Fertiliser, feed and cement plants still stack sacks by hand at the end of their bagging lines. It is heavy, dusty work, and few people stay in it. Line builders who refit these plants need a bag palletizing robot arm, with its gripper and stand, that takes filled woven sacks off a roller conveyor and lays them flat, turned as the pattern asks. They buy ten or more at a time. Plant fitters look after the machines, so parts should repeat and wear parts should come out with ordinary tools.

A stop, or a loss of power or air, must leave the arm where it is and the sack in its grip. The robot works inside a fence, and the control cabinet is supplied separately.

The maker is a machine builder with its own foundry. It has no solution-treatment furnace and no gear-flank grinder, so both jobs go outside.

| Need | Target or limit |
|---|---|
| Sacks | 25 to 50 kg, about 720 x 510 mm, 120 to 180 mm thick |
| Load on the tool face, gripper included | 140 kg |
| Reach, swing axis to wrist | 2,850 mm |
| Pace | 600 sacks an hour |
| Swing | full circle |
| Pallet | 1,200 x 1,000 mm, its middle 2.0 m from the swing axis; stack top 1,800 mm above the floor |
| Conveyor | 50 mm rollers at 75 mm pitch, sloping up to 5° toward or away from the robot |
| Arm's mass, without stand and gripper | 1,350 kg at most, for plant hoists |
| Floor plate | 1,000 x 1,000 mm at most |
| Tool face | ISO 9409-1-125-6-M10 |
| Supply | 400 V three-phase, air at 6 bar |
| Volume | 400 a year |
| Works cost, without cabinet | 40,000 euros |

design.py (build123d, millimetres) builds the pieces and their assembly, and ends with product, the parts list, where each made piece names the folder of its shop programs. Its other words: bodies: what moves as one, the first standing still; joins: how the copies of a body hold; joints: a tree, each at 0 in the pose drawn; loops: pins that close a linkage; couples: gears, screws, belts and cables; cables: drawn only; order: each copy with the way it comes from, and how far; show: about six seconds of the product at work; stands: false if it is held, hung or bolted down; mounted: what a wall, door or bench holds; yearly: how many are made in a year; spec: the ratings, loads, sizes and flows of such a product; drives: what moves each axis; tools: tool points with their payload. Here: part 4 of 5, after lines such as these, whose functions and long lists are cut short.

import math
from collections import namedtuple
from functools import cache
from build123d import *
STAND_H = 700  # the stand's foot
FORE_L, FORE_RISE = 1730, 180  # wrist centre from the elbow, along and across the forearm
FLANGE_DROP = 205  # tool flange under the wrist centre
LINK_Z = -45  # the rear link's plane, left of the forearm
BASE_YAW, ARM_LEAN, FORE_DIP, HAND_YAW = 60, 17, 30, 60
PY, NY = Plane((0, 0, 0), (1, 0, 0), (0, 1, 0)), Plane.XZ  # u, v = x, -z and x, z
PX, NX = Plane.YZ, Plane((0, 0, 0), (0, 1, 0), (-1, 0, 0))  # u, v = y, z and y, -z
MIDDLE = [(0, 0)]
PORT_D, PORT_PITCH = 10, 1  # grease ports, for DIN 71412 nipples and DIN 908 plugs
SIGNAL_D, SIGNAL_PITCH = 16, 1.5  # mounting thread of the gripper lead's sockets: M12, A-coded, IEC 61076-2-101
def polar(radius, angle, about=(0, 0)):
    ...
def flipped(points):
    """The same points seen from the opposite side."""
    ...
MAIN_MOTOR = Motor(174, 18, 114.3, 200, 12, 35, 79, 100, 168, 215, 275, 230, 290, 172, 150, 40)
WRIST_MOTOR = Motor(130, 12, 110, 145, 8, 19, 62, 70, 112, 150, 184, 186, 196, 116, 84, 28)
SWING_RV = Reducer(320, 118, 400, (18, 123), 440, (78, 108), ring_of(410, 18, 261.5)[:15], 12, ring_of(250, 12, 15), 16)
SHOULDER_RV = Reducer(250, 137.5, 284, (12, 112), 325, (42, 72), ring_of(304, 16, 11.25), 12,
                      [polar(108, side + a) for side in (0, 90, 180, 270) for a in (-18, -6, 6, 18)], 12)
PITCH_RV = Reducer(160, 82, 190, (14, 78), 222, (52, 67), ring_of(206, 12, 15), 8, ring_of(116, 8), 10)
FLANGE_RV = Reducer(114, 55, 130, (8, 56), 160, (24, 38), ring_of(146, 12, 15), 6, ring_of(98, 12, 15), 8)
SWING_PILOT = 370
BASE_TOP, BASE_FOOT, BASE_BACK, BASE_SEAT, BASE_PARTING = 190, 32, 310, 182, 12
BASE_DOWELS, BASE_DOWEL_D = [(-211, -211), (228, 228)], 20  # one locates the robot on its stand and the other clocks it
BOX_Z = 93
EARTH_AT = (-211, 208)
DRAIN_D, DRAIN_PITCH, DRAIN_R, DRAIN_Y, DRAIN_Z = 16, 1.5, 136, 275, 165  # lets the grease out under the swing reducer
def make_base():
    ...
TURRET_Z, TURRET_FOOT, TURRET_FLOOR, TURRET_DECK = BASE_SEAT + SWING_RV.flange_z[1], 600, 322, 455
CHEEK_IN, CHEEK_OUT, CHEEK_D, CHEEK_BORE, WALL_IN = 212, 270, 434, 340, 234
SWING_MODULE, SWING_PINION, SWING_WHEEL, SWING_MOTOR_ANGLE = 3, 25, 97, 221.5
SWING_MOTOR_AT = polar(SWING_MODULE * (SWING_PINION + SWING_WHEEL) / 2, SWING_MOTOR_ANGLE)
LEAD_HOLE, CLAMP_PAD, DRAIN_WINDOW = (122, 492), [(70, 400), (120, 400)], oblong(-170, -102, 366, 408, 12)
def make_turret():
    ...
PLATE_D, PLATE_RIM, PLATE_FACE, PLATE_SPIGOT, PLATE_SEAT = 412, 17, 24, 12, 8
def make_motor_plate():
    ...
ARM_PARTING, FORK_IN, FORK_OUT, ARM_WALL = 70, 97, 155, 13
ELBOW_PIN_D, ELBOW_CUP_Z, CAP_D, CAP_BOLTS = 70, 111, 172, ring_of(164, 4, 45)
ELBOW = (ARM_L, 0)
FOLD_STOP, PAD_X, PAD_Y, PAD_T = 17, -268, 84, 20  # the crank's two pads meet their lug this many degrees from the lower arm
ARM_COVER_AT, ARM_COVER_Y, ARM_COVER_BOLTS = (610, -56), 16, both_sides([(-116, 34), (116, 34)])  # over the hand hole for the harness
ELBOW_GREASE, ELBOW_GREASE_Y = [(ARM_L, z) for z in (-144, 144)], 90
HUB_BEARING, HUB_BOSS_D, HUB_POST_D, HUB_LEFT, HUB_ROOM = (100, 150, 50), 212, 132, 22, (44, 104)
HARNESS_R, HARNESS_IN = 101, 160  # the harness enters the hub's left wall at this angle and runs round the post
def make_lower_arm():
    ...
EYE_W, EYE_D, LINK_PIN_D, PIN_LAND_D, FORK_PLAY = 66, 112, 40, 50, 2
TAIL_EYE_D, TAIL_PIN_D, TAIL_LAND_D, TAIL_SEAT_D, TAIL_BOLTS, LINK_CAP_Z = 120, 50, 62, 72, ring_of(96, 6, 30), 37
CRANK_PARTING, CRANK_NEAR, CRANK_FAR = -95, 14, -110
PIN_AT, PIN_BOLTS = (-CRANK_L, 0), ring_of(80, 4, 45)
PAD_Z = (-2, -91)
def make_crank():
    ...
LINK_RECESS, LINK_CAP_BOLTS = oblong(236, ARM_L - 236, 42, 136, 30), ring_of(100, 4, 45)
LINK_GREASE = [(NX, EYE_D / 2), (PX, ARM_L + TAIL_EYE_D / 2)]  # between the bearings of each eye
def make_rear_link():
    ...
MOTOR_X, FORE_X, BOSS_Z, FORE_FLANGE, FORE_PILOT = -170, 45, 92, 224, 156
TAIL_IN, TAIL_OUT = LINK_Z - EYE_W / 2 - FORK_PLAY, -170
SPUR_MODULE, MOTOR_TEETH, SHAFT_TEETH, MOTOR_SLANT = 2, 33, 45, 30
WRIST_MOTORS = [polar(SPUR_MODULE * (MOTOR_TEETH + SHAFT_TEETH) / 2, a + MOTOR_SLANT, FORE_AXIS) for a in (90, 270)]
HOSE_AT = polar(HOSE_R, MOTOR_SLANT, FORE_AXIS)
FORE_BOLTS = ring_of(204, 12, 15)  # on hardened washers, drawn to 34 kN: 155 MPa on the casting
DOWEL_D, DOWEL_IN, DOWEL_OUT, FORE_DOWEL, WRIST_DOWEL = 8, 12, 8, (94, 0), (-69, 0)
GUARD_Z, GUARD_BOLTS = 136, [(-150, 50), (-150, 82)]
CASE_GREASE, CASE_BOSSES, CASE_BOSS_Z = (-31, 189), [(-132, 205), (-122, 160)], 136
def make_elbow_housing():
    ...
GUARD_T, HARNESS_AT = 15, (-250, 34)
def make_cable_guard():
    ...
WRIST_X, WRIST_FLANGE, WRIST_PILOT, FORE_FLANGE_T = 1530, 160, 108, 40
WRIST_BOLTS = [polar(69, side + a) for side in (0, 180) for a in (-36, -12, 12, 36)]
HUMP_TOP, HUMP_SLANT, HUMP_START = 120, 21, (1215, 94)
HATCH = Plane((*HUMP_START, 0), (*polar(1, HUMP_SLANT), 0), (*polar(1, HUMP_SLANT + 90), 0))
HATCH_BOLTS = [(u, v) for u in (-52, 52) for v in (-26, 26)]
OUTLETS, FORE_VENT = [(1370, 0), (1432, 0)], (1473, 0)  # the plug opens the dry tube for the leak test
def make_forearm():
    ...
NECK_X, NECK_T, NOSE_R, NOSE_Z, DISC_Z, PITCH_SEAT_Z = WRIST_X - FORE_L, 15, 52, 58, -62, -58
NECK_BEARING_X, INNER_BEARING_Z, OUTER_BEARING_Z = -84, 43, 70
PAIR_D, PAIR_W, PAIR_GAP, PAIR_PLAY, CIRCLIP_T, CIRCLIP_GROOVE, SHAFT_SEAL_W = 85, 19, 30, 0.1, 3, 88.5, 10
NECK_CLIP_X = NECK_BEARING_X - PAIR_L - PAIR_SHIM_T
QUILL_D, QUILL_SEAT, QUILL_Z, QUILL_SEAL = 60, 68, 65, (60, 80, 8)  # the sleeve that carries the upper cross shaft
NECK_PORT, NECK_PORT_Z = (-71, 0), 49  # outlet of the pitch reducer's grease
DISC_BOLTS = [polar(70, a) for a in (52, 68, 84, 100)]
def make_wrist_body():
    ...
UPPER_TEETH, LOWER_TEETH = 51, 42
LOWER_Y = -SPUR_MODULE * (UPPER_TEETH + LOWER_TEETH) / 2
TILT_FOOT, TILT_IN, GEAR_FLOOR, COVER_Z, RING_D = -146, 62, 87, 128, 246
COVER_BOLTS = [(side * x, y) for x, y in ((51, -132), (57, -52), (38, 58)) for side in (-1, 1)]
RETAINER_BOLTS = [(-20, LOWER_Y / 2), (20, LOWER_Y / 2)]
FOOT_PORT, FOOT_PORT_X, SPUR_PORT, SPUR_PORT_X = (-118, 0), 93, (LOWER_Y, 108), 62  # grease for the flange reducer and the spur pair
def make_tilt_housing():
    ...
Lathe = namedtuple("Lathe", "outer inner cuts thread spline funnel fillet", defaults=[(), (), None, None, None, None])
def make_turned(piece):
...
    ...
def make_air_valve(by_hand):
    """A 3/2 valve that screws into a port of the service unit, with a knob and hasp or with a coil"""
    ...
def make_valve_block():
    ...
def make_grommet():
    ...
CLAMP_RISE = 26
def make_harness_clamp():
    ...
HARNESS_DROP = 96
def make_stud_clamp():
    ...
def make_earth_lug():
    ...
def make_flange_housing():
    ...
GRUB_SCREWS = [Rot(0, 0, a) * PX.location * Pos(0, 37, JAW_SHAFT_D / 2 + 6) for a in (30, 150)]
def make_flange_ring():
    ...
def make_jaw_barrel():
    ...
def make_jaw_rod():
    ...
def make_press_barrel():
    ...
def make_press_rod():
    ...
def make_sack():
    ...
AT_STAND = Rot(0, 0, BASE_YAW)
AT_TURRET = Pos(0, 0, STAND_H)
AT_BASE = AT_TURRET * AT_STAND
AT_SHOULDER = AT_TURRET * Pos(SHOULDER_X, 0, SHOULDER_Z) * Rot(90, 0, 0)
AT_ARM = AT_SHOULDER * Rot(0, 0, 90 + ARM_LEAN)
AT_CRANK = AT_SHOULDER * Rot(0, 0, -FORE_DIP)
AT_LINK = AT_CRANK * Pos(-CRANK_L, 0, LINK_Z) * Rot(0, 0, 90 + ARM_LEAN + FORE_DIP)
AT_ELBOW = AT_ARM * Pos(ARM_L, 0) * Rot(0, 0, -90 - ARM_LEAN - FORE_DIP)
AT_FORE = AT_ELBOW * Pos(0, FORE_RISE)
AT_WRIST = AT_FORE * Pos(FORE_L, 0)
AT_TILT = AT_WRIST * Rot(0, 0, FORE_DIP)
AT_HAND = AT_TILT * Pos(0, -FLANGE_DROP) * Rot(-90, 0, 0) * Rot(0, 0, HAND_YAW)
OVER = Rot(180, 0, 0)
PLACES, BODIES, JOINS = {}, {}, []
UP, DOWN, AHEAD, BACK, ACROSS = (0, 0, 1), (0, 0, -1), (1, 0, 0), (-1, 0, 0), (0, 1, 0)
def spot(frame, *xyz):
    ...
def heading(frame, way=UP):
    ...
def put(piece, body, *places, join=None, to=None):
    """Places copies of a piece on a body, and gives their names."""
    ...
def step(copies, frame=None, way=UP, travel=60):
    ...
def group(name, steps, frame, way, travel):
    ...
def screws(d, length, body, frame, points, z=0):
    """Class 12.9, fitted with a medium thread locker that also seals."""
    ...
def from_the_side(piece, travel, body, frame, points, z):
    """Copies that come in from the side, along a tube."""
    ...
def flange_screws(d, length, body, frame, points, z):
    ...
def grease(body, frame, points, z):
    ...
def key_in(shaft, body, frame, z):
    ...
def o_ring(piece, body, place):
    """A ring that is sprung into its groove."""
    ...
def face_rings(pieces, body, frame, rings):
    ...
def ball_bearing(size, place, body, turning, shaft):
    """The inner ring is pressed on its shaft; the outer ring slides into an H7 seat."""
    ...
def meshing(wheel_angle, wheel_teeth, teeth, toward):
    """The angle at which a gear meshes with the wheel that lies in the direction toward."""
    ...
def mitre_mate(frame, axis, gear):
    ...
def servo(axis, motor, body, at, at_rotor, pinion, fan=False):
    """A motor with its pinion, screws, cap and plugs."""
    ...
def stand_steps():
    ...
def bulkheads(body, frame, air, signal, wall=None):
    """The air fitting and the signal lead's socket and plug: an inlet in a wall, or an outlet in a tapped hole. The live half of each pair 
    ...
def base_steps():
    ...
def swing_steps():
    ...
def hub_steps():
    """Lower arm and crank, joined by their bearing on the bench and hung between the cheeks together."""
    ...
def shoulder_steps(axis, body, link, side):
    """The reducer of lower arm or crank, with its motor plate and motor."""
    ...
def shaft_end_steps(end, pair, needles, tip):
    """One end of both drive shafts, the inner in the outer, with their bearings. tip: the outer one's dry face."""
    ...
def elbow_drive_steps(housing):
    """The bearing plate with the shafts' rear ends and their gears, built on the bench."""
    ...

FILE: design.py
def wrist_drive_steps():
    """The wrist body with the shafts' front ends and their mitre gears, built on the bench."""
    shaft, apex, wrist = AT_SHAFTS, AT_WRIST * NX.location, put("Wrist body", "forearm", AT_WRIST)
    ends = [*shaft_end_steps("front", FRONT_BEARING_X, NEEDLES[1], shaft * Pos(0, 0, OUTER_TIPS[1]) * OVER),
            step(put("Large mitre shim", "outer shaft", shaft * Pos(0, 0, OUTER_SEAT)), shaft),
            key_in(40, "outer shaft", shaft, (OUTER_SEAT + OUTER_END) / 2), step(put("Large mitre gear", "outer shaft", apex, join="press", to=["Outer shaft front end-1"]), shaft),
            step(put("Needle thrust bearing", "inner shaft", shaft * Pos(0, 0, OUTER_END + END_FLOAT / 2)), shaft),
            step(put("Inner shaft shim", "inner shaft", shaft * Pos(0, 0, INNER_SEAT - SHIM_T)), shaft),
            key_in(14, "inner shaft", shaft, (INNER_SEAT + INNER_END) / 2), step(put("Small mitre gear", "inner shaft", apex, join="press", to=["Inner shaft front end-1"]), shaft)]
    return [step(wrist), *group("front shaft ends", ends, shaft, DOWN, 200), step(put("Bearing pair shim", "forearm", shaft * Pos(0, 0, FORE_L + NECK_CLIP_X)), shaft, DOWN, 150),
            o_ring("Circlip", "forearm", shaft * Pos(0, 0, FORE_L + NECK_CLIP_X - CIRCLIP_T)),
            step(put("Drive shaft seal", "forearm", shaft * Pos(0, 0, FRONT_SEAL_X), join="press", to=wrist), shaft, DOWN, 150)]


def floating_tube_steps(which, shoulders):
    """A tube with its splined hubs, which are welded on between centres; it is then straightened and slid on the rear end's spline."""
    shaft, body = AT_SHAFTS, f"{which.lower()} shaft"
    tube = put(f"{which} shaft tube", body, shaft)
    rear, front = put(f"{which} shaft hub", body, shaft * Pos(0, 0, shoulders[0] + SPLINE_FLOAT), shaft * Pos(0, 0, shoulders[1] - SPLINE_FLOAT) * OVER, join="weld", to=tube)
    return group(f"{body} tube", [step(tube), step([rear], shaft, DOWN), step([front], shaft)], shaft, UP, 60 if which == "Inner" else 1550)


def forearm_steps():
    shaft, housing, hatch = AT_SHAFTS, put("Elbow housing", "forearm", AT_ELBOW), AT_FORE * HATCH.location * Pos(0, 0, SQUEEZED * HATCH_GASKET.t)
    steps = [step(housing), *group("elbow drive", elbow_drive_steps(housing), shaft, UP, 240),
             *floating_tube_steps("Inner", INNER_SHOULDERS), *floating_tube_steps("Outer", OUTER_SHOULDERS),
             step(put("Forearm dowel", "forearm", shaft * Pos(*FORE_DOWEL, FORE_X - DOWEL_IN), join="press", to=housing), shaft),
             step(put("Shaft guard", "forearm", shaft), shaft, UP, 1600), step(put("Forearm", "forearm", AT_FORE), shaft, UP, 1600),
             step(put("Forearm dowel", "forearm", shaft * Pos(*WRIST_DOWEL, WRIST_X - DOWEL_IN), join="press", to=["Forearm-1"]), shaft),
             *from_the_side("Washer M10", 14, "forearm", shaft, FORE_BOLTS, FORE_X + FORE_FLANGE_T), *flange_screws(10, 65, "forearm", shaft, FORE_BOLTS, FORE_X + FORE_FLANGE_T + 2),
             *group("wrist drive", wrist_drive_steps(), shaft, UP, 120), *flange_screws(10, 35, "forearm", shaft, WRIST_BOLTS, WRIST_X + NECK_T)]
    for axis, (y, z), toward in zip(("J5", "J4"), WRIST_MOTORS, (270, 90)):
        rotor = shaft * Pos(y - FORE_RISE, z, MOTOR_X) * Rot(0, 0, meshing(0, SHAFT_TEETH, MOTOR_TEETH, toward + MOTOR_SLANT)) * OVER
        end, body = rotor * Pos(0, 0, -WRIST_MOTOR.shaft_l), f"{axis} rotor"
        steps += servo(axis, WRIST_MOTOR, "forearm", AT_MOTOR[axis], rotor, [step(put("Wrist pinion", body, end if axis == "J4" else end * Pos(0, 0, 46) * OVER), end, DOWN),
                       step(put("End washer M6", body, end * OVER), end, DOWN), screws(6, 12, body, end * OVER, MIDDLE, 2)])
    guard = [step(put("Cable guard", "forearm", AT_ELBOW * Pos(0, 0, GUARD_Z))),
             step(put("Harness clamp", "forearm", AT_ELBOW * Pos(*HARNESS_AT, GUARD_Z) * OVER), AT_ELBOW, DOWN, 12)]
    return steps + [*group("cable guard", guard, AT_ELBOW, UP, 140), screws(10, 35, "forearm", AT_ELBOW, GUARD_BOLTS, GUARD_Z + GUARD_T),
                    grease("forearm", AT_ELBOW, [None, CASE_GREASE], 104), grease("forearm", AT_ELBOW * OVER, flipped([CASE_GREASE]), 104),
                    grease("forearm", AT_FORE, [None, FORE_VENT], 72),
                    step(put("Hatch gasket", "forearm", AT_FORE * HATCH.location), hatch), step(put("Hatch", "forearm", hatch), hatch),
                    screws(5, 12, "forearm", hatch, HATCH_BOLTS, HATCH_COVER.t),
                    *bulkheads("forearm", AT_FORE * PY.location * Pos(0, 0, HUMP_TOP), *OUTLETS)]


def wrist_steps():
    apex, left, below = AT_WRIST * NX.location, AT_TILT * OVER, AT_TILT * NY.location
    pitch, upper = mitre_mate(apex, heading(left), LARGE_MITRE), mitre_mate(apex, heading(AT_TILT), SMALL_MITRE)
    lower = AT_TILT * Pos(0, LOWER_Y) * Rot(0, 0, meshing((AT_TILT.inverse() * upper).orientation.Z, UPPER_TEETH, LOWER_TEETH, 90))
    turn = mitre_mate(lower, heading(below), SMALL_MITRE)
    housing, pitch_case = put("Tilt housing", "wrist", AT_TILT), left * Pos(0, 0, -PITCH_SEAT_Z)
    pitch_input, flange_input = put("Pitch reducer input", "pitch input", pitch), put("Flange reducer input", "flange input", turn)
    flange_case = below * Pos(0, 0, FLANGE_DROP - FLANGE_T) * OVER
    steps = [step(put("Sleeve seal", "forearm", AT_WRIST * Pos(0, 0, NOSE_Z) * OVER, join="press", to=["Wrist body-1"]), AT_WRIST, UP, 20),
             grease("forearm", AT_WRIST, [None, NECK_PORT], NECK_PORT_Z), step(housing, below, UP, 220),
             *group("pitch reducer", [step(put("Pitch reducer carrier", "forearm", AT_WRIST * Pos(0, 0, PITCH_SEAT_Z) * OVER) + put("Pitch reducer case", "wrist", pitch_case) + pitch_input),
                                      o_ring("Pitch O ring", "wrist", pitch_case * Pos(0, 0, seal_of(PITCH_RV)[1])), o_ring("Pitch O ring", "wrist", pitch_case * Pos(0, 0, PITCH_COVER_RING)),
                                      *face_rings(["Pitch face O ring"], "forearm", pitch_case, PITCH_FACE_RINGS),
                                      step(put("Large mitre shim", "pitch input", pitch * Pos(0, 0, LARGE_MITRE.back)), pitch, DOWN), key_in(40, "pitch input", pitch, (LARGE_MITRE.front + LARGE_MITRE.back) / 2),
                                      step(put("Large mitre gear", "pitch input", pitch, join="press", to=pitch_input), pitch, DOWN)], left, UP, 110),
             screws(10, 80, "forearm", AT_WRIST * OVER, PITCH_RV.carrier_bolts, 67 - PITCH_SEAT_Z), *flange_screws(8, 25, "forearm", AT_WRIST, DISC_BOLTS, -46),
             step(put("Pitch cover", "wrist", pitch_case * Pos(0, 0, PITCH_RV.flange_z[1])), left), screws(8, 45, "wrist", pitch_case, PITCH_RV.case_bolts, PITCH_RV.flange_z[1] + 17),
             grease("wrist", pitch_case, MIDDLE, PITCH_RV.flange_z[1] + 27),
             step(put("Bearing sleeve", "wrist", AT_TILT, join="press", to=housing), AT_TILT, UP, 100)]
    gears = []
    for body, frame, gear in (("upper cross shaft", upper, "Upper wrist gear"), ("lower cross shaft", lower, "Lower wrist gear")):
        shaft = put("Cross shaft", body, frame)
        steps += group(body, [step(shaft), step(ball_bearing(6205, frame * Pos(0, 0, INNER_BEARING_Z), "wrist", body, shaft), frame, DOWN),
                              step(ball_bearing(6205, frame * Pos(0, 0, OUTER_BEARING_Z), "wrist", body, shaft), frame),
                              step(put("Small mitre shim", body, frame * Pos(0, 0, SMALL_MITRE.back)), frame, DOWN), key_in(14, body, frame, (SMALL_MITRE.front + SMALL_MITRE.back) / 2),
                              step(put("Small mitre gear", body, frame, join="press", to=shaft), frame, DOWN)], frame, UP, 130)
        steps.append(step(put("Cross shaft shim", "wrist", frame * Pos(0, 0, GEAR_FLOOR - CROSS_SHIM.t)), frame))
        gears += [key_in(20, body, frame, CROSS_GEAR_Z + WHEEL_W / 2), step(put(gear, body, frame * Pos(0, 0, CROSS_GEAR_Z), join="press", to=shaft), frame)]
    return steps + [step(put("Bearing retainer", "wrist", AT_TILT * Pos(0, 0, GEAR_FLOOR)), AT_TILT), screws(5, 12, "wrist", AT_TILT, RETAINER_BOLTS, GEAR_FLOOR + RETAINER.t), *gears,
                    step(put("Wrist gasket", "wrist", AT_TILT * Pos(0, 0, COVER_Z)), AT_TILT),
                    step(put("Wrist cover", "wrist", AT_TILT * Pos(0, 0, COVER_SEAT)), AT_TILT), screws(6, 16, "wrist", AT_TILT, COVER_BOLTS, COVER_SEAT + 7),
                    grease("wrist", AT_TILT * PX.location, [SPUR_PORT], SPUR_PORT_X), grease("wrist", AT_TILT, [None, COVER_PORT], COVER_SEAT + COVER_T),
                    grease("wrist", AT_TILT * PX.location, [FOOT_PORT], FOOT_PORT_X), grease("wrist", AT_TILT * NX.location, [None, FOOT_PORT], FOOT_PORT_X),
                    *group("flange reducer", [step(put("Flange reducer case", "wrist", flange_case) + put("Flange reducer carrier", "hand", AT_HAND * Pos(0, 0, FLANGE_T)) + flange_input),
                                              o_ring("Flange O ring", "wrist", flange_case * Pos(0, 0, seal_of(FLANGE_RV)[1])),
                                              step(put("Small mitre shim", "flange input", turn * Pos(0, 0, SMALL_MITRE.back)), turn, DOWN), key_in(14, "flange input", turn, (SMALL_MITRE.front + SMALL_MITRE.back) / 2),
                                              step(put("Small mitre gear", "flange input", turn, join="press", to=flange_input), turn, DOWN)], below, UP, 60),
                    screws(6, 25, "wrist", below, FLANGE_RV.case_bolts, FLANGE_DROP - FLANGE_T - FLANGE_RV.flange_z[0]),
                    step(put("Tool flange", "hand", AT_HAND), below), screws(8, 25, "hand", AT_HAND * OVER, FLANGE_RV.carrier_bolts, -10)]


def pivot_steps():
    """The elbow's bearings and pin, then the rear link."""
    steps, link = [], put("Rear link", "rear link", AT_LINK)
    back = AT_ARM * PY.location
    cover = back * Pos(*ARM_COVER_AT, ARM_COVER_Y)
    for side in (AT_ARM * Pos(*ELBOW), AT_ARM * Pos(*ELBOW) * OVER):
        steps += [step(put("Elbow spacer", "forearm", side, join="press", to=["Elbow housing-1"]), side, UP, 110),
                  step(put("Elbow seal", "lower arm", side * Pos(0, 0, FORK_IN + 1), join="press", to=["Lower arm-1"]), side, UP, 70),
                  step(put("Elbow shim", "forearm", side * Pos(0, 0, ELBOW_SHIM_Z)), side),
                  step(put("Elbow bearing cup", "lower arm", side * Pos(0, 0, ELBOW_CUP_Z), join="press", to=["Lower arm-1"])
                       + put("Elbow bearing cone", "forearm", side * Pos(0, 0, ELBOW_CUP_Z)), side)]
    steps += [step(put("Elbow pin", "forearm", AT_ELBOW), AT_ELBOW, DOWN, 320),
              step(put("Elbow lock washer", "forearm", AT_ELBOW * Pos(0, 0, ELBOW_NUT_Z)), AT_ELBOW, UP, 30),
              step(put("Elbow lock nut", "forearm", AT_ELBOW * Pos(0, 0, ELBOW_NUT_Z + ELBOW_LOCK.washer)), AT_ELBOW, UP, 30),
              *[grease("lower arm", back, [at], ELBOW_GREASE_Y) for at in ELBOW_GREASE],
              step(put("Arm cover", "lower arm", cover), cover), screws(6, 12, "lower arm", cover, ARM_COVER_BOLTS, ARM_COVER.t)]
    for side in (AT_ARM * Pos(*ELBOW), AT_ARM * Pos(*ELBOW) * OVER):
        steps += [step(put("Elbow cap", "lower arm", side * Pos(0, 0, FORK_OUT)), side), screws(6, 12, "lower arm", side, CAP_BOLTS, FORK_OUT + ELBOW_CAP.t)]
    eyes, top = [step(link)], AT_LINK * Pos(*ELBOW)
    for eye, body, pin, size, spacer in ((AT_LINK, "crank", ["Crank pin-1"], "Link", "Cone spacer"), (top, "forearm", ["Tail pin-1"], "Tail", "Tail spacer")):
        for side in (eye * OVER, eye):
            at = side * Pos(0, 0, LINK_CUP_Z)
            if side is eye:
                eyes.append(step(put(spacer, body, eye), eye))
            eyes.append(step(put(f"{size} bearing cup", "rear link", at, join="press", to=link) + put(f"{size} bearing cone", body, at, join="press", to=pin), side))
            if side is not top:
                eyes.append(step(put(f"{size} seal", "rear link", side * Pos(0, 0, EYE_W / 2 - 1) * OVER, join="press", to=link), side))
    eyes += [step(put("Link spacer", "crank", AT_LINK), AT_LINK), *[grease("rear link", AT_LINK * side.location, MIDDLE, z) for side, z in LINK_GREASE]]
    steps += group("rear link", eyes, AT_CRANK, BACK, 140)
    crank, tail, lock = AT_CRANK * Pos(*PIN_AT, CRANK_FAR), AT_ELBOW * Pos(*PIN_AT, TAIL_OUT), AT_ELBOW * Pos(*PIN_AT, LINK_Z + TAIL_NUT_Z)
    steps += [step(put("Crank pin", "crank", crank), crank, DOWN, 130), screws(8, 25, "crank", crank * OVER, PIN_BOLTS, 10),
              step(put("Tail pin", "forearm", tail), tail, DOWN, 170), screws(10, 35, "forearm", tail * OVER, TAIL_BOLTS, TAIL_FLANGE_T)]
    steps += [step(put("Tail lock washer", "forearm", lock), top, UP, 20), step(put("Tail lock nut", "forearm", lock * Pos(0, 0, TAIL_LOCK.washer)), top, UP, 20),
              step(put("Link cap", "rear link", top * Pos(0, 0, LINK_CAP_Z)), top, UP, 20),
              screws(5, 12, "rear link", top, LINK_CAP_BOLTS, LINK_CAP_Z + LINK_CAP.t)]
    for z in PAD_Z:
        pad = AT_CRANK * PY.location * Pos(PAD_X, -z, PAD_Y)
        steps += [step(put("Stop pad", "crank", pad), pad, UP, 10), screws(5, 12, "crank", pad, PAD_BOLTS, PAD_SEAT)]
    return steps


def jaw_steps(side, turn):
    """One row of fingers, and the cylinder that swings it."""
    body, end = f"{side} jaw", AT_HAND * Rot(0, 0, turn) * PX.location
    lever, row = end * Pos(-JAW_Y, JAW_Z) * Rot(0, 0, 90 + LEVER_LEAN), AT_HAND * Rot(0, 0, turn + 180)
    shaft, bar = put("Jaw shaft", body, lever), put("Finger bar", body, row * Pos(0, FINGER_Y, BAR_Z + BAR_H / 2))
    arms = put("Jaw arm", body, *[row * PX.location * Pos(JAW_Y, JAW_Z, x - JAW_ARM_T / 2) for x in (-JAW_ARM_X, JAW_ARM_X)], join="weld", to=shaft + bar)
    jaw = [step(shaft), step(arms[:1], row, BACK, 220), step(arms[1:], row, AHEAD, 220), step(bar, row, DOWN)]
    for k, x in enumerate(FINGER_XS):
        jaw += group(f"{side} finger {k + 1}", [step(put("Finger", body, row * Pos(x, 0))), step(put("Nut M12", body, row * Pos(x, FINGER_Y, BAR_Z) * OVER), row, UP, 50)], row, DOWN, 40)
    jaw.append(step(put("Nut M12", body, *[row * Pos(x, FINGER_Y, BAR_Z + BAR_H) for x in FINGER_XS]), row, UP, 16))
    jaw.append(step(put("Set screw M6x10", body, *[row * Pos(x, FINGER_Y + FINGER_D / 2 + 10, BAR_Z + BAR_H / 2) * PY.location for x in FINGER_XS]), row, ACROSS, 16))
    cylinder = end * Pos(*CYLINDER_PIN, CYLINDER_X) * Rot(0, 0, 180)
    drive = [*[key_in(LEVER_BORE, body, lever * Rot(0, 0, a), LEVER_KEY_X) for a in (0, 180)], step(put("Jaw lever", body, lever * Pos(0, 0, LEVER_X)), end),
             step(put("End washer M12", body, lever * Pos(0, 0, LEVER_X + LEVER_T)), end), screws(12, 30, body, lever, MIDDLE, LEVER_X + LEVER_T + 8),
             step(put("Jaw cylinder barrel", f"{side} barrel", cylinder) + put("Jaw cylinder rod", f"{side} rod", cylinder), end),
             step(put("Shoulder screw", "hand", end * Pos(*CYLINDER_PIN, LEVER_X + LEVER_T)) + put("Shoulder screw", body, end * Pos(*LEVER_PIN, LEVER_X + LEVER_T)), end, UP, 50)]
    return jaw, drive

def gripper_steps():
    under, inside = AT_HAND * OVER, AT_VALVES * Pos(0, 0, BACK_PLATE.t)
    steps = [step(put("Gripper deck", "hand", AT_HAND * Pos(0, 0, DECK_Z))), step(put("Gripper rail", "hand", *[AT_HAND * Rot(0, 0, a) * Pos(0, RAIL_Y, RAIL_Z) for a in (0, 180)]), under),
             screws(8, 30, "hand", AT_HAND, [(x, y) for x in RAIL_BOLTS for y in (-RAIL_Y, RAIL_Y)], -ADAPTER_T)]
    for body, x in (("front press", PRESS_X), ("rear press", -PRESS_X)):
        at, plate = AT_HAND * Pos(x, 0, DECK_Z), put("Press plate", body, AT_HAND * Pos(x, 0, PRESS_Z))
        steps += [step(put("Press cylinder barrel", "hand", at) + put("Press cylinder rod", body, at), under), screws(6, 25, "hand", at, PRESS_BOLTS, DECK_T),
                  step(plate, under), step(put("Press pad", body, AT_HAND * Pos(x, 0, PRESS_Z - PRESS_PAD_T), join="glue", to=plate), under),
                  step(put("Sunk screw M6x16", body, *[AT_HAND * Pos(x + u, v, PRESS_Z) * OVER for u, v in PRESS_BOLTS]), under, UP, 20)]
    jaws, grubs = [jaw_steps("right", 0), jaw_steps("left", 180)], []
    for name, turn in (("front end", 0), ("rear end", 180)):
        end = AT_HAND * Rot(0, 0, turn) * PX.location * Pos(0, 0, RAIL_X)
        plate = [step(put("End plate", "hand", end)), step(put("Pivot post", "hand", end * Pos(*CYLINDER_PIN, DECK_T)), end), screws(16, 30, "hand", end * Pos(*CYLINDER_PIN) * OVER, MIDDLE)]
        for y in (-JAW_Y, JAW_Y):
            at, jaw = end * Pos(y, JAW_Z) * OVER, "right jaw" if (y > 0) == bool(turn) else "left jaw"
            plate += [step(put("Flange bearing housing", "hand", at) + put("Flange bearing ring", jaw, at), at), screws(10, 25, "hand", at, BEARING_BOLTS, 13)]
            grubs += [step(put("Set screw M6x6", jaw, at * grub), at * grub, UP, 60) for grub in GRUB_SCREWS]
        steps += [*group(name, plate, end, UP, 100), screws(8, 30, "hand", end, [(y + v, RAIL_Z) for y in (-RAIL_Y, RAIL_Y) for v in RAIL_END_BOLTS], DECK_T)]
        if not turn:
            steps += group("right jaw", jaws[0][0], AT_HAND, BACK, 100) + group("left jaw", jaws[1][0], AT_HAND, BACK, 100)
    lid = inside * Pos(0, 0, SQUEEZED * VALVE_GASKET.t)
    board = [(BOARD_AT[0] + u, BOARD_AT[1] + v) for u, v in BOARD_BOLTS]
    box = [step(put("Valve plate", "hand", AT_VALVES)), *bulkheads("hand", AT_VALVES * OVER, *flipped([HAND_AIR, HAND_SIGNAL]), BACK_PLATE.t),
           o_ring("Grommet", "hand", AT_VALVES), step(put("Valve block", "hand", inside * Pos(*VALVES_AT)), inside), screws(4, 10, "hand", inside * Pos(*VALVES_AT), VALVE_BOLTS, 4),
           step(put("Standoff", "hand", *[inside * Pos(*at) for at in board]), inside, UP, 10),
           step(put("Gripper board", "hand", inside * Pos(*BOARD_AT, 10)), inside), screws(3, 6, "hand", inside, board, 10 + BOARD.t),
           step(put("Valve box gasket", "hand", inside), inside, UP, 120), step(put("Valve box", "hand", lid), inside, UP, 120), screws(5, 8, "hand", lid, VALVE_BOX_BOLTS, VALVE_BOX.t)]
    clamp = AT_HAND * Pos(*HOSE_CLAMP_AT, -ADAPTER_T)
    steps += [*grubs, *jaws[0][1], *jaws[1][1], *group("valve box", box, inside, UP, 40), screws(8, 25, "hand", inside, [at[:2] for at in BACK_PLATE.holes[:2]]),
              step(put("Hose clamp", "hand", clamp), clamp), screws(6, 12, "hand", clamp, MIDDLE, 3)]
    return [step(put("Tool dowel", "hand", AT_HAND * Pos(*TOOL_DOWELS[0], -12), join="press", to=["Tool flange-1"]), under), step(put("Gripper adapter", "hand", AT_HAND), under),
            step(put("Tool dowel", "hand", *[AT_HAND * Pos(*at, -ADAPTER_T - 10) for at in DECK_DOWELS], join="press", to=["Gripper adapter-1"]), under),
            *group("gripper", steps, under, UP, 260), {**screws(10, 45, "hand", under, TOOL_BOLTS, -DECK_Z), "travel": 430},
            step(put("Sack", "sack", AT_HAND * Pos(0, 0, SACK_Z)), AT_HAND, BACK, 740)]


AT_AIR_UNIT = AT_STAND * Plane((-COLUMN_X / 2, AIR_UNIT_AT[0], STAND_PLATE + AIR_UNIT_AT[1]), (0, -1, 0), BACK).location
AT_LOCKOUT, AT_DUMP = [AT_AIR_UNIT * Pos(side * AIR_PORT_X, 0, AIR_PORT_Z) * Rot(0, side * 90, 0) for side in (-1, 1)]
AT_BOX = AT_BASE * NX.location * Pos(0, -BOX_Z, BASE_BACK + SQUEEZED * BOX_GASKET.t)
AT_EARTH = AT_BASE * Pos(*EARTH_AT, BASE_FOOT) * Rot(0, 0, 90)
AT_SHAFTS = AT_FORE * PX.location
AT_VALVES = AT_HAND * PY.location * Pos(VALVE_BOX_AT[0], -VALVE_BOX_AT[1], RAIL_Y + RAIL_W / 2)
AT_MOTOR = {
    "J1": AT_TURRET * Pos(*SWING_MOTOR_AT, TURRET_DECK) * Rot(0, 0, SWING_MOTOR_ANGLE - 90),
    "J2": AT_SHOULDER * Pos(0, 0, CHEEK_OUT + PLATE_FACE) * Rot(0, 0, -90),
    "J3": AT_SHOULDER * OVER * Pos(0, 0, CHEEK_OUT + PLATE_FACE) * Rot(0, 0, 90),
    "J4": AT_ELBOW * NX.location * Pos(*flipped(WRIST_MOTORS)[1], -MOTOR_X) * Rot(0, 0, 90),
    "J5": AT_ELBOW * NX.location * Pos(*flipped(WRIST_MOTORS)[0], -MOTOR_X),
}
ORDER = [*stand_steps(), *base_steps(), *swing_steps(),
         *hub_steps(), *shoulder_steps("J3", "crank", AT_CRANK, OVER), *shoulder_steps("J2", "lower arm", AT_ARM, Location()),
         *group("forearm and wrist", forearm_steps() + wrist_steps(), AT_ARM, AHEAD, 260), *pivot_steps(), *gripper_steps()]


# ---------------------------------------------------------------- cables and hoses
def via(body, frame, xyz, way):
    return [body, spot(frame, *xyz), heading(frame, way)]


def cable(d, finish, *points):
    return {"d": d, "finish": finish, "through": list(points)}


AIR_START, SIGNAL_START = (-90, 124), (SIGNAL_INLET[0], BOX_Z - SIGNAL_INLET[1])


def regulator_port(side):
    """The regulator's inlet (1) or outlet (-1), under the top of the connector box."""
    return via("base", AT_BOX, (REGULATOR_AT[0], 13 - CONNECTOR_BOX.width / 2, REGULATOR_AT[1] + 5.5 * side), (0, -side, 0))


def to_the_cabinet(lane):
    """Down the stand and away along the floor."""
    return [via("base", AT_BOX, (lane / 2 + 160, 660, 150), ACROSS), via("base", AT_BOX, (400, STAND_H + BOX_Z - 11, 230 - lane / 2), AHEAD)]


def through_base(start, lane):
    """From the connector box through the base and up the cable tube."""
    y, z = start
    u, v, _ = spot(Rot(0, 0, -BASE_YAW), *lane, 0)
    back = SIGNAL_BACK if start == SIGNAL_START else 10
    source = regulator_port(-1) if start == AIR_START else via("base", AT_BASE, (-BASE_BACK - SQUEEZED * BOX_GASKET.t - CONNECTOR_BOX.depth + back, y, z), AHEAD)
    return [source, via("base", AT_BASE, (-300, 0.68 * y + 36, 0.7 * z + 22), (1, -y / 400, -0.1)),
            via("base", AT_BASE, (u - 100, v + y / 7, 62 - u / 2), (1, -y / 500, 0)), via("base", AT_TURRET, (*lane, 160), UP), via("turret", AT_TURRET, (*lane, 462), UP)]


def into_plug(axis, k, body):
    motor = MAIN_MOTOR if body == "turret" else WRIST_MOTOR
    return via(body, AT_MOTOR[axis], (motor.square / 2 + 52, 0, socket_heights(motor)[k]), BACK)


def to_shoulder(axis, side, k):
    x, z = LEAD_HOLE[0] + (7, -10)[k], LEAD_HOLE[1]
    return [via("turret", AT_TURRET, (x - 48, side * (84 + 10 * k), 528), (0.6, side, -0.1)), via("turret", AT_TURRET, (x, side * CHEEK_IN, z), (0, side, 0)),
            via("turret", AT_TURRET, (x, side * (CHEEK_OUT - 20), z), (0, side, 0)),
            via("turret", AT_TURRET, (x + 50 + 14 * k, side * (372 + 50 * k), z + 8), (0.8, side, 0.25)), into_plug(axis, k, "turret")]


def up_the_arm(a, b):
    """From the cable tube into the lower arm's hub, round its post, out between its fork and through the elbow housing. a, b: the lane in the bundle."""
    hub = [("lower arm", AT_ARM, *polar(HARNESS_R, angle), z, angle + 90, rise) for angle, z, rise in ((HARNESS_IN, 38, 70), (HARNESS_IN + 45, 86, 0), (270, 74, 0))]
    path = [("turret", AT_SHOULDER, -236, -185, 26, 90, 0), ("turret", AT_SHOULDER, -166, -124, 14, 0, -12), *hub,
            ("lower arm", AT_ARM, 560, -96, 60, 0, 0), ("lower arm", AT_ARM, 880, -70, 16, 10, 0), ("forearm", AT_ELBOW, -128, -40, 16, 125, 0),
            ("forearm", AT_ELBOW, *HARNESS_AT, GUARD_Z - HARNESS_DROP, 180, 0), ("forearm", AT_ELBOW, -406, 140, 50, 95, 0)]
    return [via(body, frame * Pos(x, y, z) * Rot(0, 0, angle) * Rot(0, -rise, 0), (0, -a, b), AHEAD) for body, frame, x, y, z, angle, rise in path]


HOSE_LANES = (3.8, -5.2)


def along_the_forearm(k):
    """Air (0) or signal (1): through the hose tube and the forearm to its outlet."""
    lane, outlet = HOSE_LANES[k], OUTLETS[k][0]
    return [via("forearm", AT_ELBOW, (-310, HOSE_AT[0] + lane, HOSE_AT[1]), AHEAD), *[via("forearm", AT_ELBOW, (x, HOSE_AT[0] + lane, HOSE_AT[1]), AHEAD) for x in (-185, 60)],
            via("forearm", AT_FORE, (620, 50, 28 + 1.4 * lane), AHEAD), via("forearm", AT_FORE, (1250, 52, 2 * lane), AHEAD),
            via("forearm", AT_FORE, (outlet - 56, 52, 2 * lane * k), AHEAD), via("forearm", AT_FORE, (outlet, HUMP_TOP - (20, SIGNAL_BACK)[k], 0), ACROSS)]


def over_the_wrist(k):
    """Air (0) or signal (1): from its outlet in an arch to the valve box."""
    lane, fitting = HOSE_LANES[k], (28, SIGNAL_END)[k]
    return [via("forearm", AT_FORE, (OUTLETS[k][0], HUMP_TOP + fitting, 0), ACROSS),
            via("wrist", AT_TILT, (90, 445, 1.4 * lane), AHEAD), via("wrist", AT_TILT, (295, 130, 20 + 1.4 * lane), (0, -1, 0)),
            via("hand", AT_HAND, (HOSE_CLAMP_AT[0], HOSE_CLAMP_AT[1] + 36 - 1.4 * lane, CLAMP_RISE - ADAPTER_T), BACK),
            via("hand", AT_HAND, (-135 - 1.4 * lane, 10, 20 + 14 * k), (0, 1, 0.2 * k)), via("hand", AT_VALVES, (*(HAND_AIR, HAND_SIGNAL)[k], -fitting), UP)]


def from_valve(k, *points):
    x = VALVES_AT[0] - 35 + 10 * k
    return cable(6, "blue plastic", via("hand", AT_VALVES, (x, VALVES_AT[1] + 40, 40), ACROSS), via("hand", AT_VALVES, (x, TUBE_SLOT, 0), DOWN), *points)


def gripper_lines():
    lines, rear = [], AT_HAND * Rot(0, 0, 180)
    for k, along in enumerate((53, 147 + JAW_STROKE)):
        inlet = (CYLINDER_X, CYLINDER_PIN[0] - along, CYLINDER_PIN[1] + JAW_CAP / 2)
        lines += [from_valve(1 - k, via("hand", rear, (330, inlet[1] - 40, 80), (1, 0.6, 0)), via("left barrel", rear, inlet, DOWN)),
                  from_valve(7 - k, via("hand", AT_HAND, (0, 135 - 10 * k, -10), AHEAD), via("hand", AT_HAND, (330, inlet[1] + 30, 80), (1, -0.5, 0)), via("right barrel", AT_HAND, inlet, DOWN)),
                  from_valve(2 + k, via("hand", AT_HAND, (-192 + 12 * k, 125, -30), (0, -0.3, -1)), via("hand", AT_HAND, (-PRESS_X - 8 + 12 * k, 58, -105 + 35 * k), (0, -1, 0))),
                  from_valve(5 - k, via("hand", AT_HAND, (0, 115 - 10 * k, -10), AHEAD), via("hand", AT_HAND, (140, 126 - 10 * k, -30), (0.6, 0, -1)),
                             via("hand", AT_HAND, (PRESS_X, 58, -105 + 35 * k), (0, -1, 0)))]
    return lines


POWER, FEEDBACK = "black rubber", "dark grey rubber"
ARM_LANES = [(a, b) for b in (-5.5, 5.5) for a in (11, 0, -11)]
ARM_STARTS = [(115, 112), (42, 102), (115, 92), (58, 102), AIR_START, SIGNAL_START]
ARM_ENDS = [
    (10, POWER, [via("forearm", AT_ELBOW, (-392, 205, -60), DOWN), via("forearm", AT_ELBOW, (-300, 200, -246), AHEAD), into_plug("J4", 0, "forearm")]),
    (7, FEEDBACK, [via("forearm", AT_ELBOW, (-392, 222, -60), DOWN), via("forearm", AT_ELBOW, (-340, 222, -222), AHEAD), into_plug("J4", 1, "forearm")]),
    (10, POWER, [via("forearm", AT_ELBOW, (-288, 304, 62), AHEAD), into_plug("J5", 0, "forearm")]),
    (7, FEEDBACK, [via("forearm", AT_ELBOW, (-329, 286, 74), AHEAD), into_plug("J5", 1, "forearm")]),
    (10, "#b8505a plastic", [*along_the_forearm(0), *over_the_wrist(0), via("hand", AT_VALVES, (*HAND_AIR, 16), UP),
                             via("hand", AT_VALVES, (HAND_AIR[0] - 38, HAND_AIR[1] - 18, 104), (-1, -0.5, 0)), via("hand", AT_VALVES, (-6, 24, 62), DOWN)]),
    (7, "grey plastic", along_the_forearm(1)),
]
CABLES = [
    cable(14, POWER, *through_base((180, 122), (-26, 20)), via("turret", AT_TURRET, (-90, 66, 526), (-1, 0.6, 0)), via("turret", AT_TURRET, (-220, 90, 512), (-1, -0.1, 0)),
          via("turret", AT_TURRET, (-296, 46, 552), (0, -0.8, 0.6)), into_plug("J1", 0, "turret")),
    cable(8, FEEDBACK, *through_base((50, 124), (-10, 33)), via("turret", AT_TURRET, (-70, 86, 520), (-1, 0.7, 0)), via("turret", AT_TURRET, (-225, 110, 510), (-1, -0.1, 0.1)),
          via("turret", AT_TURRET, (-314, 66, 600), (0, -0.4, 1)), into_plug("J1", 1, "turret")),
    cable(5, POWER, *through_base((180, 80), (-30, -4)), via("turret", AT_MOTOR["J1"], (10, -128, 270), UP), via("turret", AT_MOTOR["J1"], (0, -94, FAN_Z + FAN_LEAD_Z), ACROSS)),
    cable(14, POWER, *through_base((180, 102), (26, -22)), *to_shoulder("J2", -1, 0)), cable(8, FEEDBACK, *through_base((50, 113), (10, -34)), *to_shoulder("J2", -1, 1)),
    cable(14, POWER, *through_base((115, 68), (26, 22)), *to_shoulder("J3", 1, 0)), cable(8, FEEDBACK, *through_base((50, 88), (10, 34)), *to_shoulder("J3", 1, 1)),
    *[cable(d, finish, *through_base(start, (a, -b - 8)), *up_the_arm(a, b), *end) for (a, b), start, (d, finish, end) in zip(ARM_LANES, ARM_STARTS, ARM_ENDS)],
    cable(4, POWER, via("base", AT_BOX, (BATTERY_AT[0], -CONNECTOR_BOX.width / 2, BATTERY_AT[1]), ACROSS), via("base", AT_BOX, (84, -40, 62), BACK), via("base", AT_BOX, (60, -26, 100), UP)),
    *[cable(20, "grey rubber", via("base", AT_BOX, (x, 0, CONNECTOR_BOX.depth + 124), UP), via("base", AT_BOX, (x, 80, 308), ACROSS), *to_the_cabinet(x)) for x, _ in SOCKETS],
    cable(7, "grey plastic", via("base", AT_BOX, (*SIGNAL_INLET, CONNECTOR_BOX.depth + SIGNAL_END), UP), via("base", AT_BOX, (SIGNAL_INLET[0], 90, 215), ACROSS), *to_the_cabinet(10)),
    cable(7, "grey plastic", *over_the_wrist(1)),
    cable(7, "grey plastic", via("hand", AT_VALVES, (*HAND_SIGNAL, SIGNAL_BACK), UP), via("hand", AT_VALVES, (36, -24, 76), (-0.7, -1, 0)), via("hand", AT_VALVES, (3, -72, 27), DOWN)),
    cable(6, "#7f9a28 plastic", via("base", AT_EARTH, (11.6, 0, 18), UP), via("base", AT_EARTH, (60, 0, 66), AHEAD), via("base", AT_EARTH, (170, 30, -30), DOWN), *to_the_cabinet(230)),
    cable(10, "blue plastic", via("base", AT_LOCKOUT, (0, 0, AIR_VALVE_L), UP), via("base", AT_AIR_UNIT, (-180, -90, 80), (0, -1, 0.4)),
          via("base", AT_AIR_UNIT, (-190, 6 - STAND_PLATE - AIR_UNIT_AT[1], 280), UP)),
    cable(10, "blue plastic", via("base", AT_BOX, (*AIR_INLET, CONNECTOR_BOX.depth - 10), DOWN), via("base", AT_BOX, (-84, -26, 58), AHEAD), regulator_port(1)),
    cable(10, "blue plastic", via("base", AT_DUMP, (0, 0, AIR_VALVE_L), UP), via("base", AT_BOX, (AIR_INLET[0], 50, 190), (0, -1, 0)), via("base", AT_BOX, (*AIR_INLET, CONNECTOR_BOX.depth + 20), DOWN)),
    cable(5, POWER, via("base", AT_DUMP, (-15, 44, AIR_VALVE_L / 2), BACK), via("base", AT_DUMP, (-80, -40, AIR_VALVE_L / 2), (0, -1, 0)), *to_the_cabinet(-16)),
    cable(5, POWER, via("base", AT_AIR_UNIT, (0, 0, 76), UP), via("base", AT_AIR_UNIT, (10, -60, 105), (0, -1, 0)), *to_the_cabinet(-160)),
    *gripper_lines(),
    cable(4, POWER, via("hand", AT_VALVES, (-29, -48, 27), UP), via("hand", AT_VALVES, (-34, -28, 82), ACROSS), via("hand", AT_VALVES, (-40, -8, 62), DOWN)),
    *[cable(3, POWER, via("hand", AT_VALVES, (x, -48, 27), UP), via("hand", AT_VALVES, (x, 20, 76), ACROSS), via("hand", AT_VALVES, (slot, TUBE_SLOT, 0), DOWN), *way)
      for x, slot, way in ((-52, -68, [via("hand", AT_HAND, (-340, 60, 62), (-1, -0.6, 0)), via("left barrel", AT_HAND, (-CYLINDER_X, -30, CYLINDER_PIN[1] + (JAW_CAP - 5) / 2), DOWN)]),
                           (10, 28, [via("hand", AT_HAND, (0, 146, -12), AHEAD), via("hand", AT_HAND, (340, 80, 62), (1, -0.6, 0)), via("right barrel", AT_HAND, (CYLINDER_X, 30, CYLINDER_PIN[1] + (JAW_CAP - 5) / 2), DOWN)]))],
]


def copies_of(piece, shape):
    return [place * shape for place in PLACES[piece]]


if __name__ == "__main__":
    assembly = Compound(children=[
        *copies_of("Stand foot", make_plate(STAND_FOOT)),  # Stand foot
        *copies_of("Column half", make_column_half()),  # Column half
        *copies_of("Gusset", make_plate(GUSSET)),  # Gusset
        *copies_of("Stand top", make_stand_top()),  # Stand top
        *copies_of("Base", make_base()),  # Base
        *copies_of("Connector box", make_pan(CONNECTOR_BOX)),  # Connector box
        *copies_of("Blank cover", make_plate(BLANK_COVER)),  # Blank cover
        *copies_of("Cable tube", make_turned(CABLE_TUBE)),  # Cable tube
        *copies_of("Centre gear", make_gear(CENTRE_GEAR)),  # Centre gear
        *copies_of("Swing pinion", make_gear(SWING_GEAR)),  # Swing pinion
        *copies_of("Wrist pinion", make_gear(WRIST_PINION)),  # Wrist pinion
        *copies_of("Outer shaft gear", make_gear(OUTER_WHEEL)),  # Outer shaft gear
        *copies_of("Inner shaft gear", make_gear(INNER_WHEEL)),  # Inner shaft gear
        *copies_of("Upper wrist gear", make_gear(UPPER_GEAR)),  # Upper wrist gear
        *copies_of("Lower wrist gear", make_gear(LOWER_GEAR)),  # Lower wrist gear
        *copies_of("Turret", make_turret()),  # Turret
        *copies_of("Motor plate", make_motor_plate()),  # Motor plate
        *copies_of("Lower arm", make_lower_arm()),  # Lower arm
        *copies_of("Crank", make_crank()),  # Crank
        *copies_of("Wrist body", make_wrist_body()),  # Wrist body
        *copies_of("Tilt housing", make_tilt_housing()),  # Tilt housing
        *copies_of("Rear link", make_rear_link()),  # Rear link
        *copies_of("Elbow housing", make_elbow_housing()),  # Elbow housing
        *copies_of("Forearm", make_forearm()),  # Forearm
        *copies_of("Cable guard", make_cable_guard()),  # Cable guard
        *copies_of("Wrist cover", make_wrist_cover()),  # Wrist cover
        *copies_of("Pitch cover", make_turned(PITCH_COVER)),  # Pitch cover
        *copies_of("Main encoder cap", make_cap(MAIN_MOTOR)),  # Main encoder cap
        *copies_of("Wrist encoder cap", make_cap(WRIST_MOTOR)),  # Wrist encoder cap
        *copies_of("Fan shroud", make_shroud()),  # Fan shroud
        *copies_of("Main cap gasket", make_plate(cap_gasket(MAIN_MOTOR))),  # Main cap gasket
        *copies_of("Wrist cap gasket", make_plate(cap_gasket(WRIST_MOTOR))),  # Wrist cap gasket
        *copies_of("Elbow pin", make_turned(ELBOW_PIN)),  # Elbow pin
        *copies_of("Crank pin", make_turned(CRANK_PIN)),  # Crank pin
        *copies_of("Tail pin", make_turned(TAIL_PIN)),  # Tail pin
        *copies_of("Cross shaft", make_turned(CROSS_SHAFT)),  # Cross shaft
        *copies_of("Elbow spacer", make_turned(ELBOW_SPACER)),  # Elbow spacer
        *copies_of("Link spacer", make_turned(LINK_SPACER)),  # Link spacer
        *copies_of("Cone spacer", make_tube(*CONE_SPACER)),  # Cone spacer
        *copies_of("Tail spacer", make_tube(*TAIL_SPACER)),  # Tail spacer
        *copies_of("Buffer post", make_turned(BUFFER_POST)),  # Buffer post
        *copies_of("Tool flange", make_turned(TOOL_FLANGE)),  # Tool flange
        *copies_of("Elbow cap", make_plate(ELBOW_CAP)),  # Elbow cap
        *copies_of("Link cap", make_plate(LINK_CAP)),  # Link cap
        *copies_of("Stop pad", make_stop_pad()),  # Stop pad
        *copies_of("Hatch", make_plate(HATCH_COVER)),  # Hatch
        *copies_of("Hatch gasket", make_plate(HATCH_GASKET)),  # Hatch gasket
        *copies_of("Arm cover", make_plate(ARM_COVER)),  # Arm cover
        *copies_of("Bearing retainer", make_plate(RETAINER)),  # Bearing retainer
        *copies_of("Bearing plate", make_turned(BEARING_PLATE)),  # Bearing plate
        *copies_of("Hose tube", make_hose_tube()),  # Hose tube
        *copies_of("Outer shaft tube", make_tube(*OUTER_TUBE)),  # Outer shaft tube
        *copies_of("Outer shaft rear end", make_turned(OUTER_REAR)),  # Outer shaft rear end
        *copies_of("Outer shaft front end", make_turned(OUTER_FRONT)),  # Outer shaft front end
        *copies_of("Inner shaft tube", make_tube(*INNER_TUBE)),  # Inner shaft tube
        *copies_of("Inner shaft rear end", make_turned(INNER_REAR)),  # Inner shaft rear end
        *copies_of("Inner shaft front end", make_turned(INNER_FRONT)),  # Inner shaft front end

        *copies_of("Outer shaft hub", make_spline_hub(OUTER_HUB, OUTER_TEETH)),  # Outer shaft hub
        *copies_of("Inner shaft hub", make_spline_hub(INNER_HUB, INNER_TEETH)),  # Inner shaft hub
        *copies_of("Bearing sleeve", make_turned(QUILL)),  # Bearing sleeve
        *copies_of("Gripper adapter", make_turned(ADAPTER)),  # Gripper adapter
        *copies_of("Gripper deck", make_gripper_deck()),  # Gripper deck
        *copies_of("Gripper rail", make_bar(2 * RAIL_X, RAIL_W, RAIL_H, RAIL_CUTS)),  # Gripper rail
        *copies_of("End plate", make_plate(END_PLATE)),  # End plate
        *copies_of("Pivot post", make_turned(PIVOT_POST)),  # Pivot post
        *copies_of("Jaw shaft", make_turned(JAW_SHAFT)),  # Jaw shaft
        *copies_of("Jaw arm", make_plate(JAW_ARM)),  # Jaw arm
        *copies_of("Finger bar", make_bar(BAR_L, BAR_W, BAR_H, BAR_CUTS)),  # Finger bar
        *copies_of("Finger", make_finger()),  # Finger
        *copies_of("Jaw lever", make_jaw_lever()),  # Jaw lever
        *copies_of("Press plate", make_plate(PRESS_PLATE)),  # Press plate
        *copies_of("Press pad", make_plate(PRESS_PAD)),  # Press pad
        *copies_of("Valve plate", make_plate(BACK_PLATE)),  # Valve plate
        *copies_of("Valve box", make_pan(VALVE_BOX)),  # Valve box
        *copies_of("Gripper board", make_plate(BOARD)),  # Gripper board
        *copies_of("Main motor stator", make_stator(MAIN_MOTOR)),  # Main motor stator
        *copies_of("Main motor rotor", make_rotor(MAIN_MOTOR)),  # Main motor rotor
        *copies_of("Main motor brake", make_brake(MAIN_MOTOR)),  # Main motor brake
        *copies_of("Main motor encoder", make_encoder(MAIN_MOTOR)),  # Main motor encoder
        *copies_of("Main motor bearing outer", make_outer_ring(40, 80, 18)),  # Main motor bearing outer
        *copies_of("Main motor bearing inner", make_inner_ring(40, 80, 18)),  # Main motor bearing inner
        *copies_of("Wrist motor stator", make_stator(WRIST_MOTOR)),  # Wrist motor stator
        *copies_of("Wrist motor rotor", make_rotor(WRIST_MOTOR)),  # Wrist motor rotor
        *copies_of("Wrist motor brake", make_brake(WRIST_MOTOR)),  # Wrist motor brake
        *copies_of("Wrist motor encoder", make_encoder(WRIST_MOTOR)),  # Wrist motor encoder
        *copies_of("Wrist motor bearing outer", make_outer_ring(25, 52, 15)),  # Wrist motor bearing outer
        *copies_of("Wrist motor bearing inner", make_inner_ring(25, 52, 15)),  # Wrist motor bearing inner
        *copies_of("Main power plug", make_plug(MAIN_MOTOR.plug, 14)),  # Main power plug
        *copies_of("Wrist power plug", make_plug(WRIST_MOTOR.plug, 10)),  # Wrist power plug
        *copies_of("Encoder plug", make_plug(16, 8)),  # Encoder plug
        *copies_of("Motor fan", make_fan()),  # Motor fan
        *copies_of("Swing reducer carrier", make_carrier(SWING_CARRIER, SWING_FACE_RINGS)),  # Swing reducer carrier
        *copies_of("Swing reducer case", make_case(SWING_RV)),  # Swing reducer case
        *copies_of("Swing reducer input", make_turned(SWING_INPUT)),  # Swing reducer input
        *copies_of("Shoulder reducer carrier", make_carrier(SHOULDER_CARRIER, SHOULDER_FACE_RINGS)),  # Shoulder reducer carrier
        *copies_of("Shoulder reducer case", make_case(SHOULDER_RV)),  # Shoulder reducer case
        *copies_of("Shoulder reducer input", make_turned(SHOULDER_INPUT)),  # Shoulder reducer input
        *copies_of("Pitch reducer carrier", make_carrier(PITCH_CARRIER, PITCH_FACE_RINGS)),  # Pitch reducer carrier
        *copies_of("Pitch reducer case", make_case(PITCH_RV)),  # Pitch reducer case
        *copies_of("Pitch reducer input", make_turned(PITCH_INPUT)),  # Pitch reducer input
        *copies_of("Flange reducer carrier", make_turned(FLANGE_CARRIER)),  # Flange reducer carrier
        *copies_of("Flange reducer case", make_case(FLANGE_RV)),  # Flange reducer case
        *copies_of("Flange reducer input", make_turned(FLANGE_INPUT)),  # Flange reducer input
        *copies_of("Large mitre gear", make_mitre(LARGE_MITRE)),  # Large mitre gear
        *copies_of("Small mitre gear", make_mitre(SMALL_MITRE)),  # Small mitre gear
        *copies_of("Bearing 61824 outer", make_outer_ring(120, 150, 16)),  # Bearing 61824 outer
        *copies_of("Bearing 61824 inner", make_inner_ring(120, 150, 16)),  # Bearing 61824 inner
        *copies_of("Bearing 6209 outer", make_outer_ring(45, 85, 19)),  # Bearing 6209 outer
        *copies_of("Bearing 6209 inner", make_inner_ring(45, 85, 19)),  # Bearing 6209 inner
        *copies_of("Bearing 6205 outer", make_outer_ring(25, 52, 15)),  # Bearing 6205 outer
        *copies_of("Bearing 6205 inner", make_inner_ring(25, 52, 15)),  # Bearing 6205 inner
        *copies_of("Hub bearing outer", make_spherical_ring(*HUB_BEARING, inner=False)),  # Hub bearing outer
        *copies_of("Hub bearing inner", make_spherical_ring(*HUB_BEARING, inner=True)),  # Hub bearing inner
        *copies_of("Elbow bearing cup", make_cup(ELBOW_TAPER)),  # Elbow bearing cup
        *copies_of("Elbow bearing cone", make_cone(ELBOW_TAPER)),  # Elbow bearing cone
        *copies_of("Link bearing cup", make_cup(LINK_TAPER)),  # Link bearing cup
        *copies_of("Link bearing cone", make_cone(LINK_TAPER)),  # Link bearing cone
        *copies_of("Tail bearing cup", make_cup(TAIL_TAPER)),  # Tail bearing cup
        *copies_of("Tail bearing cone", make_cone(TAIL_TAPER)),  # Tail bearing cone
        *copies_of("Needle bearing", make_ring(20.03, NEEDLE_SEAT + NEEDLE_GRIP, NEEDLE_W)),  # Needle bearing
        *copies_of("Needle thrust bearing", make_ring(20.1, 35, THRUST_BEARING_W)),  # Needle thrust bearing
        *copies_of("Tube seal", make_seal(100, 120, 12)),  # Tube seal
        *copies_of("Elbow seal", make_seal(90, 110, 12)),  # Elbow seal
        *copies_of("Link seal", make_seal(50, 68, 8)),  # Link seal
        *copies_of("Tail seal", make_seal(TAIL_LAND_D, TAIL_TAPER.outside, 8)),  # Tail seal
        *copies_of("Inner shaft seal", make_seal(*INNER_SEAL, SEAL_OVERSIZE)),  # Inner shaft seal
        *copies_of("Drive shaft seal", make_seal(45, PAIR_D, SHAFT_SEAL_W)),  # Drive shaft seal
        *copies_of("Sleeve seal", make_seal(*QUILL_SEAL)),  # Sleeve seal
        *copies_of("Circlip", make_circlip()),  # Circlip
        *copies_of("Swing O ring", make_o_ring(SWING_PILOT, 3)),  # Swing O ring
        *copies_of("Shoulder O ring", make_o_ring(SHOULDER_RV.body, 3)),  # Shoulder O ring
        *copies_of("Pitch O ring", make_o_ring(PITCH_RV.body, 3)),  # Pitch O ring
        *copies_of("Flange O ring", make_o_ring(FLANGE_RV.body, 3)),  # Flange O ring
        *copies_of("Tube O ring", make_o_ring(TUBE_GLAND, 3)),  # Tube O ring
        *copies_of("Swing face O ring", make_o_ring(SWING_FACE_RINGS[0][0], 3)),  # Swing face O ring
        *copies_of("Pitch face O ring", make_o_ring(PITCH_FACE_RINGS[0][0], 3)),  # Pitch face O ring
        *copies_of("Port O ring", make_o_ring(SHOULDER_FACE_RINGS[1][0], 2)),  # Port O ring
        *copies_of("Bearing plate O ring", make_o_ring(FORE_PILOT, 2)),  # Bearing plate O ring
        *copies_of("Main motor O ring", make_o_ring(MAIN_MOTOR.pilot, 2)),  # Main motor O ring
        *copies_of("Wrist motor O ring", make_o_ring(WRIST_MOTOR.pilot, 2)),  # Wrist motor O ring
        *copies_of("Elbow lock nut", make_lock_nut(ELBOW_LOCK)),  # Elbow lock nut
        *copies_of("Tail lock nut", make_lock_nut(TAIL_LOCK)),  # Tail lock nut
        *copies_of("Elbow lock washer", make_tab_washer(ELBOW_LOCK)),  # Elbow lock washer
        *copies_of("Tail lock washer", make_tab_washer(TAIL_LOCK)),  # Tail lock washer
        *copies_of("Grease nipple", make_nipple()),  # Grease nipple
        *copies_of("Vent plug", make_screw_plug(PORT_D, 8, 14)),  # Vent plug
        *copies_of("Drain plug", make_screw_plug(DRAIN_D, 12, 21)),  # Drain plug
        *copies_of("Arm buffer", make_round(BUFFER)),  # Arm buffer
        *copies_of("Robot socket", make_socket()),  # Robot socket
        *copies_of("Robot plug", make_hood()),  # Robot plug
        *copies_of("Battery case", make_battery_case()),  # Battery case
        *copies_of("Air regulator", make_round(REGULATOR)),  # Air regulator
        *copies_of("Air service unit", make_air_unit()),  # Air service unit
        *copies_of("Lockout valve", make_air_valve(by_hand=True)),  # Lockout valve
        *copies_of("Dump valve", make_air_valve(by_hand=False)),  # Dump valve
        *copies_of("Air bulkhead", make_bulkhead(10.6)),  # Air bulkhead
        *copies_of("Signal inlet", make_signal_socket(pins=True)),  # Signal inlet
        *copies_of("Signal outlet", make_signal_socket(pins=False)),  # Signal outlet
        *copies_of("Signal plug", make_signal_plug(pins=True)),  # Signal plug
        *copies_of("Signal coupling", make_signal_plug(pins=False)),  # Signal coupling
        *copies_of("Socket nut", make_nut(SIGNAL_D)),  # Socket nut
        *copies_of("Bulkhead nut", make_nut(22)),  # Bulkhead nut
        *copies_of("Shaft guard", make_tube(*SHAFT_GUARD)),  # Shaft guard
        *copies_of("Wrist gasket", make_plate(GASKET)),  # Wrist gasket
        *copies_of("Box gasket", make_plate(BOX_GASKET)),  # Box gasket
        *copies_of("Valve box gasket", make_plate(VALVE_GASKET)),  # Valve box gasket
        *copies_of("Clamp post", make_bar(*CLAMP_POST, CLAMP_POST_CUTS)),  # Clamp post
        *copies_of("Harness clamp", make_stud_clamp()),  # Harness clamp
        *copies_of("Earth lug", make_earth_lug()),  # Earth lug
        *copies_of("Hose clamp", make_harness_clamp()),  # Hose clamp
        *copies_of("Flange bearing housing", make_flange_housing()),  # Flange bearing housing
        *copies_of("Flange bearing ring", make_flange_ring()),  # Flange bearing ring
        *copies_of("Set screw M6x6", make_set_screw(6, 6)),  # Set screw M6x6
        *copies_of("Set screw M6x10", make_set_screw(6, 10)),  # Set screw M6x10
        *copies_of("Set screw M16x40", make_set_screw(16, 40)),  # Set screw M16x40
        *copies_of("Thrust washer", make_ring(20.1, 35, THRUST_T)),  # Thrust washer
        *copies_of("Elbow shim", make_shim(ELBOW_SHIM)),  # Elbow shim
        *copies_of("Large mitre shim", make_shim(LARGE_SHIM)),  # Large mitre shim
        *copies_of("Small mitre shim", make_shim(SMALL_SHIM)),  # Small mitre shim
        *copies_of("Inner shaft shim", make_shim(FLOAT_SHIM)),  # Inner shaft shim
        *copies_of("Bearing pair shim", make_shim(PAIR_SHIM)),  # Bearing pair shim
        *copies_of("Cross shaft shim", make_shim(CROSS_SHIM)),  # Cross shaft shim
        *copies_of("Jaw cylinder barrel", make_jaw_barrel()),  # Jaw cylinder barrel
        *copies_of("Jaw cylinder rod", make_jaw_rod()),  # Jaw cylinder rod
        *copies_of("Press cylinder barrel", make_press_barrel()),  # Press cylinder barrel
        *copies_of("Press cylinder rod", make_press_rod()),  # Press cylinder rod
        *copies_of("Valve block", make_valve_block()),  # Valve block
        *copies_of("Shoulder screw", make_shoulder_screw()),  # Shoulder screw
        *copies_of("Standoff", make_standoff(3, 5.5, 10)),  # Standoff
        *copies_of("Fan standoff", make_standoff(5, 8, SHROUD_STANDOFF)),  # Fan standoff
        *copies_of("Sack", make_sack()),  # Sack
        *copies_of("End washer M12", make_ring(13, 44, 8)),  # End washer M12
        *copies_of("Grommet", make_grommet()),  # Grommet
        *copies_of("End washer M6", make_ring(6.4, 28, 2)),  # End washer M6
        *copies_of("Washer M20", make_ring(21, 37, 3)),  # Washer M20
        *copies_of("Washer M10", make_ring(10.5, 20, 2)),  # Washer M10
        *copies_of("Nut M4", make_nut(4)),  # Nut M4
        *copies_of("Nut M12", make_nut(12)),  # Nut M12
        *copies_of("Sunk screw M6x16", make_sunk_screw()),  # Sunk screw M6x16
        *copies_of("Tool dowel", make_turned(Lathe([(10, 0, 20)]))),  # Tool dowel
        *copies_of("Forearm dowel", make_dowel(DOWEL_D, DOWEL_IN + DOWEL_OUT)),  # Forearm dowel
        *copies_of("Base dowel", make_dowel(BASE_DOWEL_D, 50)),  # Base dowel
        *copies_of("Key 5x5x12", make_key(5, 5, 12)),  # Key 5x5x12
        *copies_of("Key 6x6x14", make_key(6, 6, 14)),  # Key 6x6x14
        *copies_of("Key 8x7x22", make_key(8, 7, 22)),  # Key 8x7x22
        *copies_of("Key 6x6x28", make_key(6, 6, 28)),  # Key 6x6x28
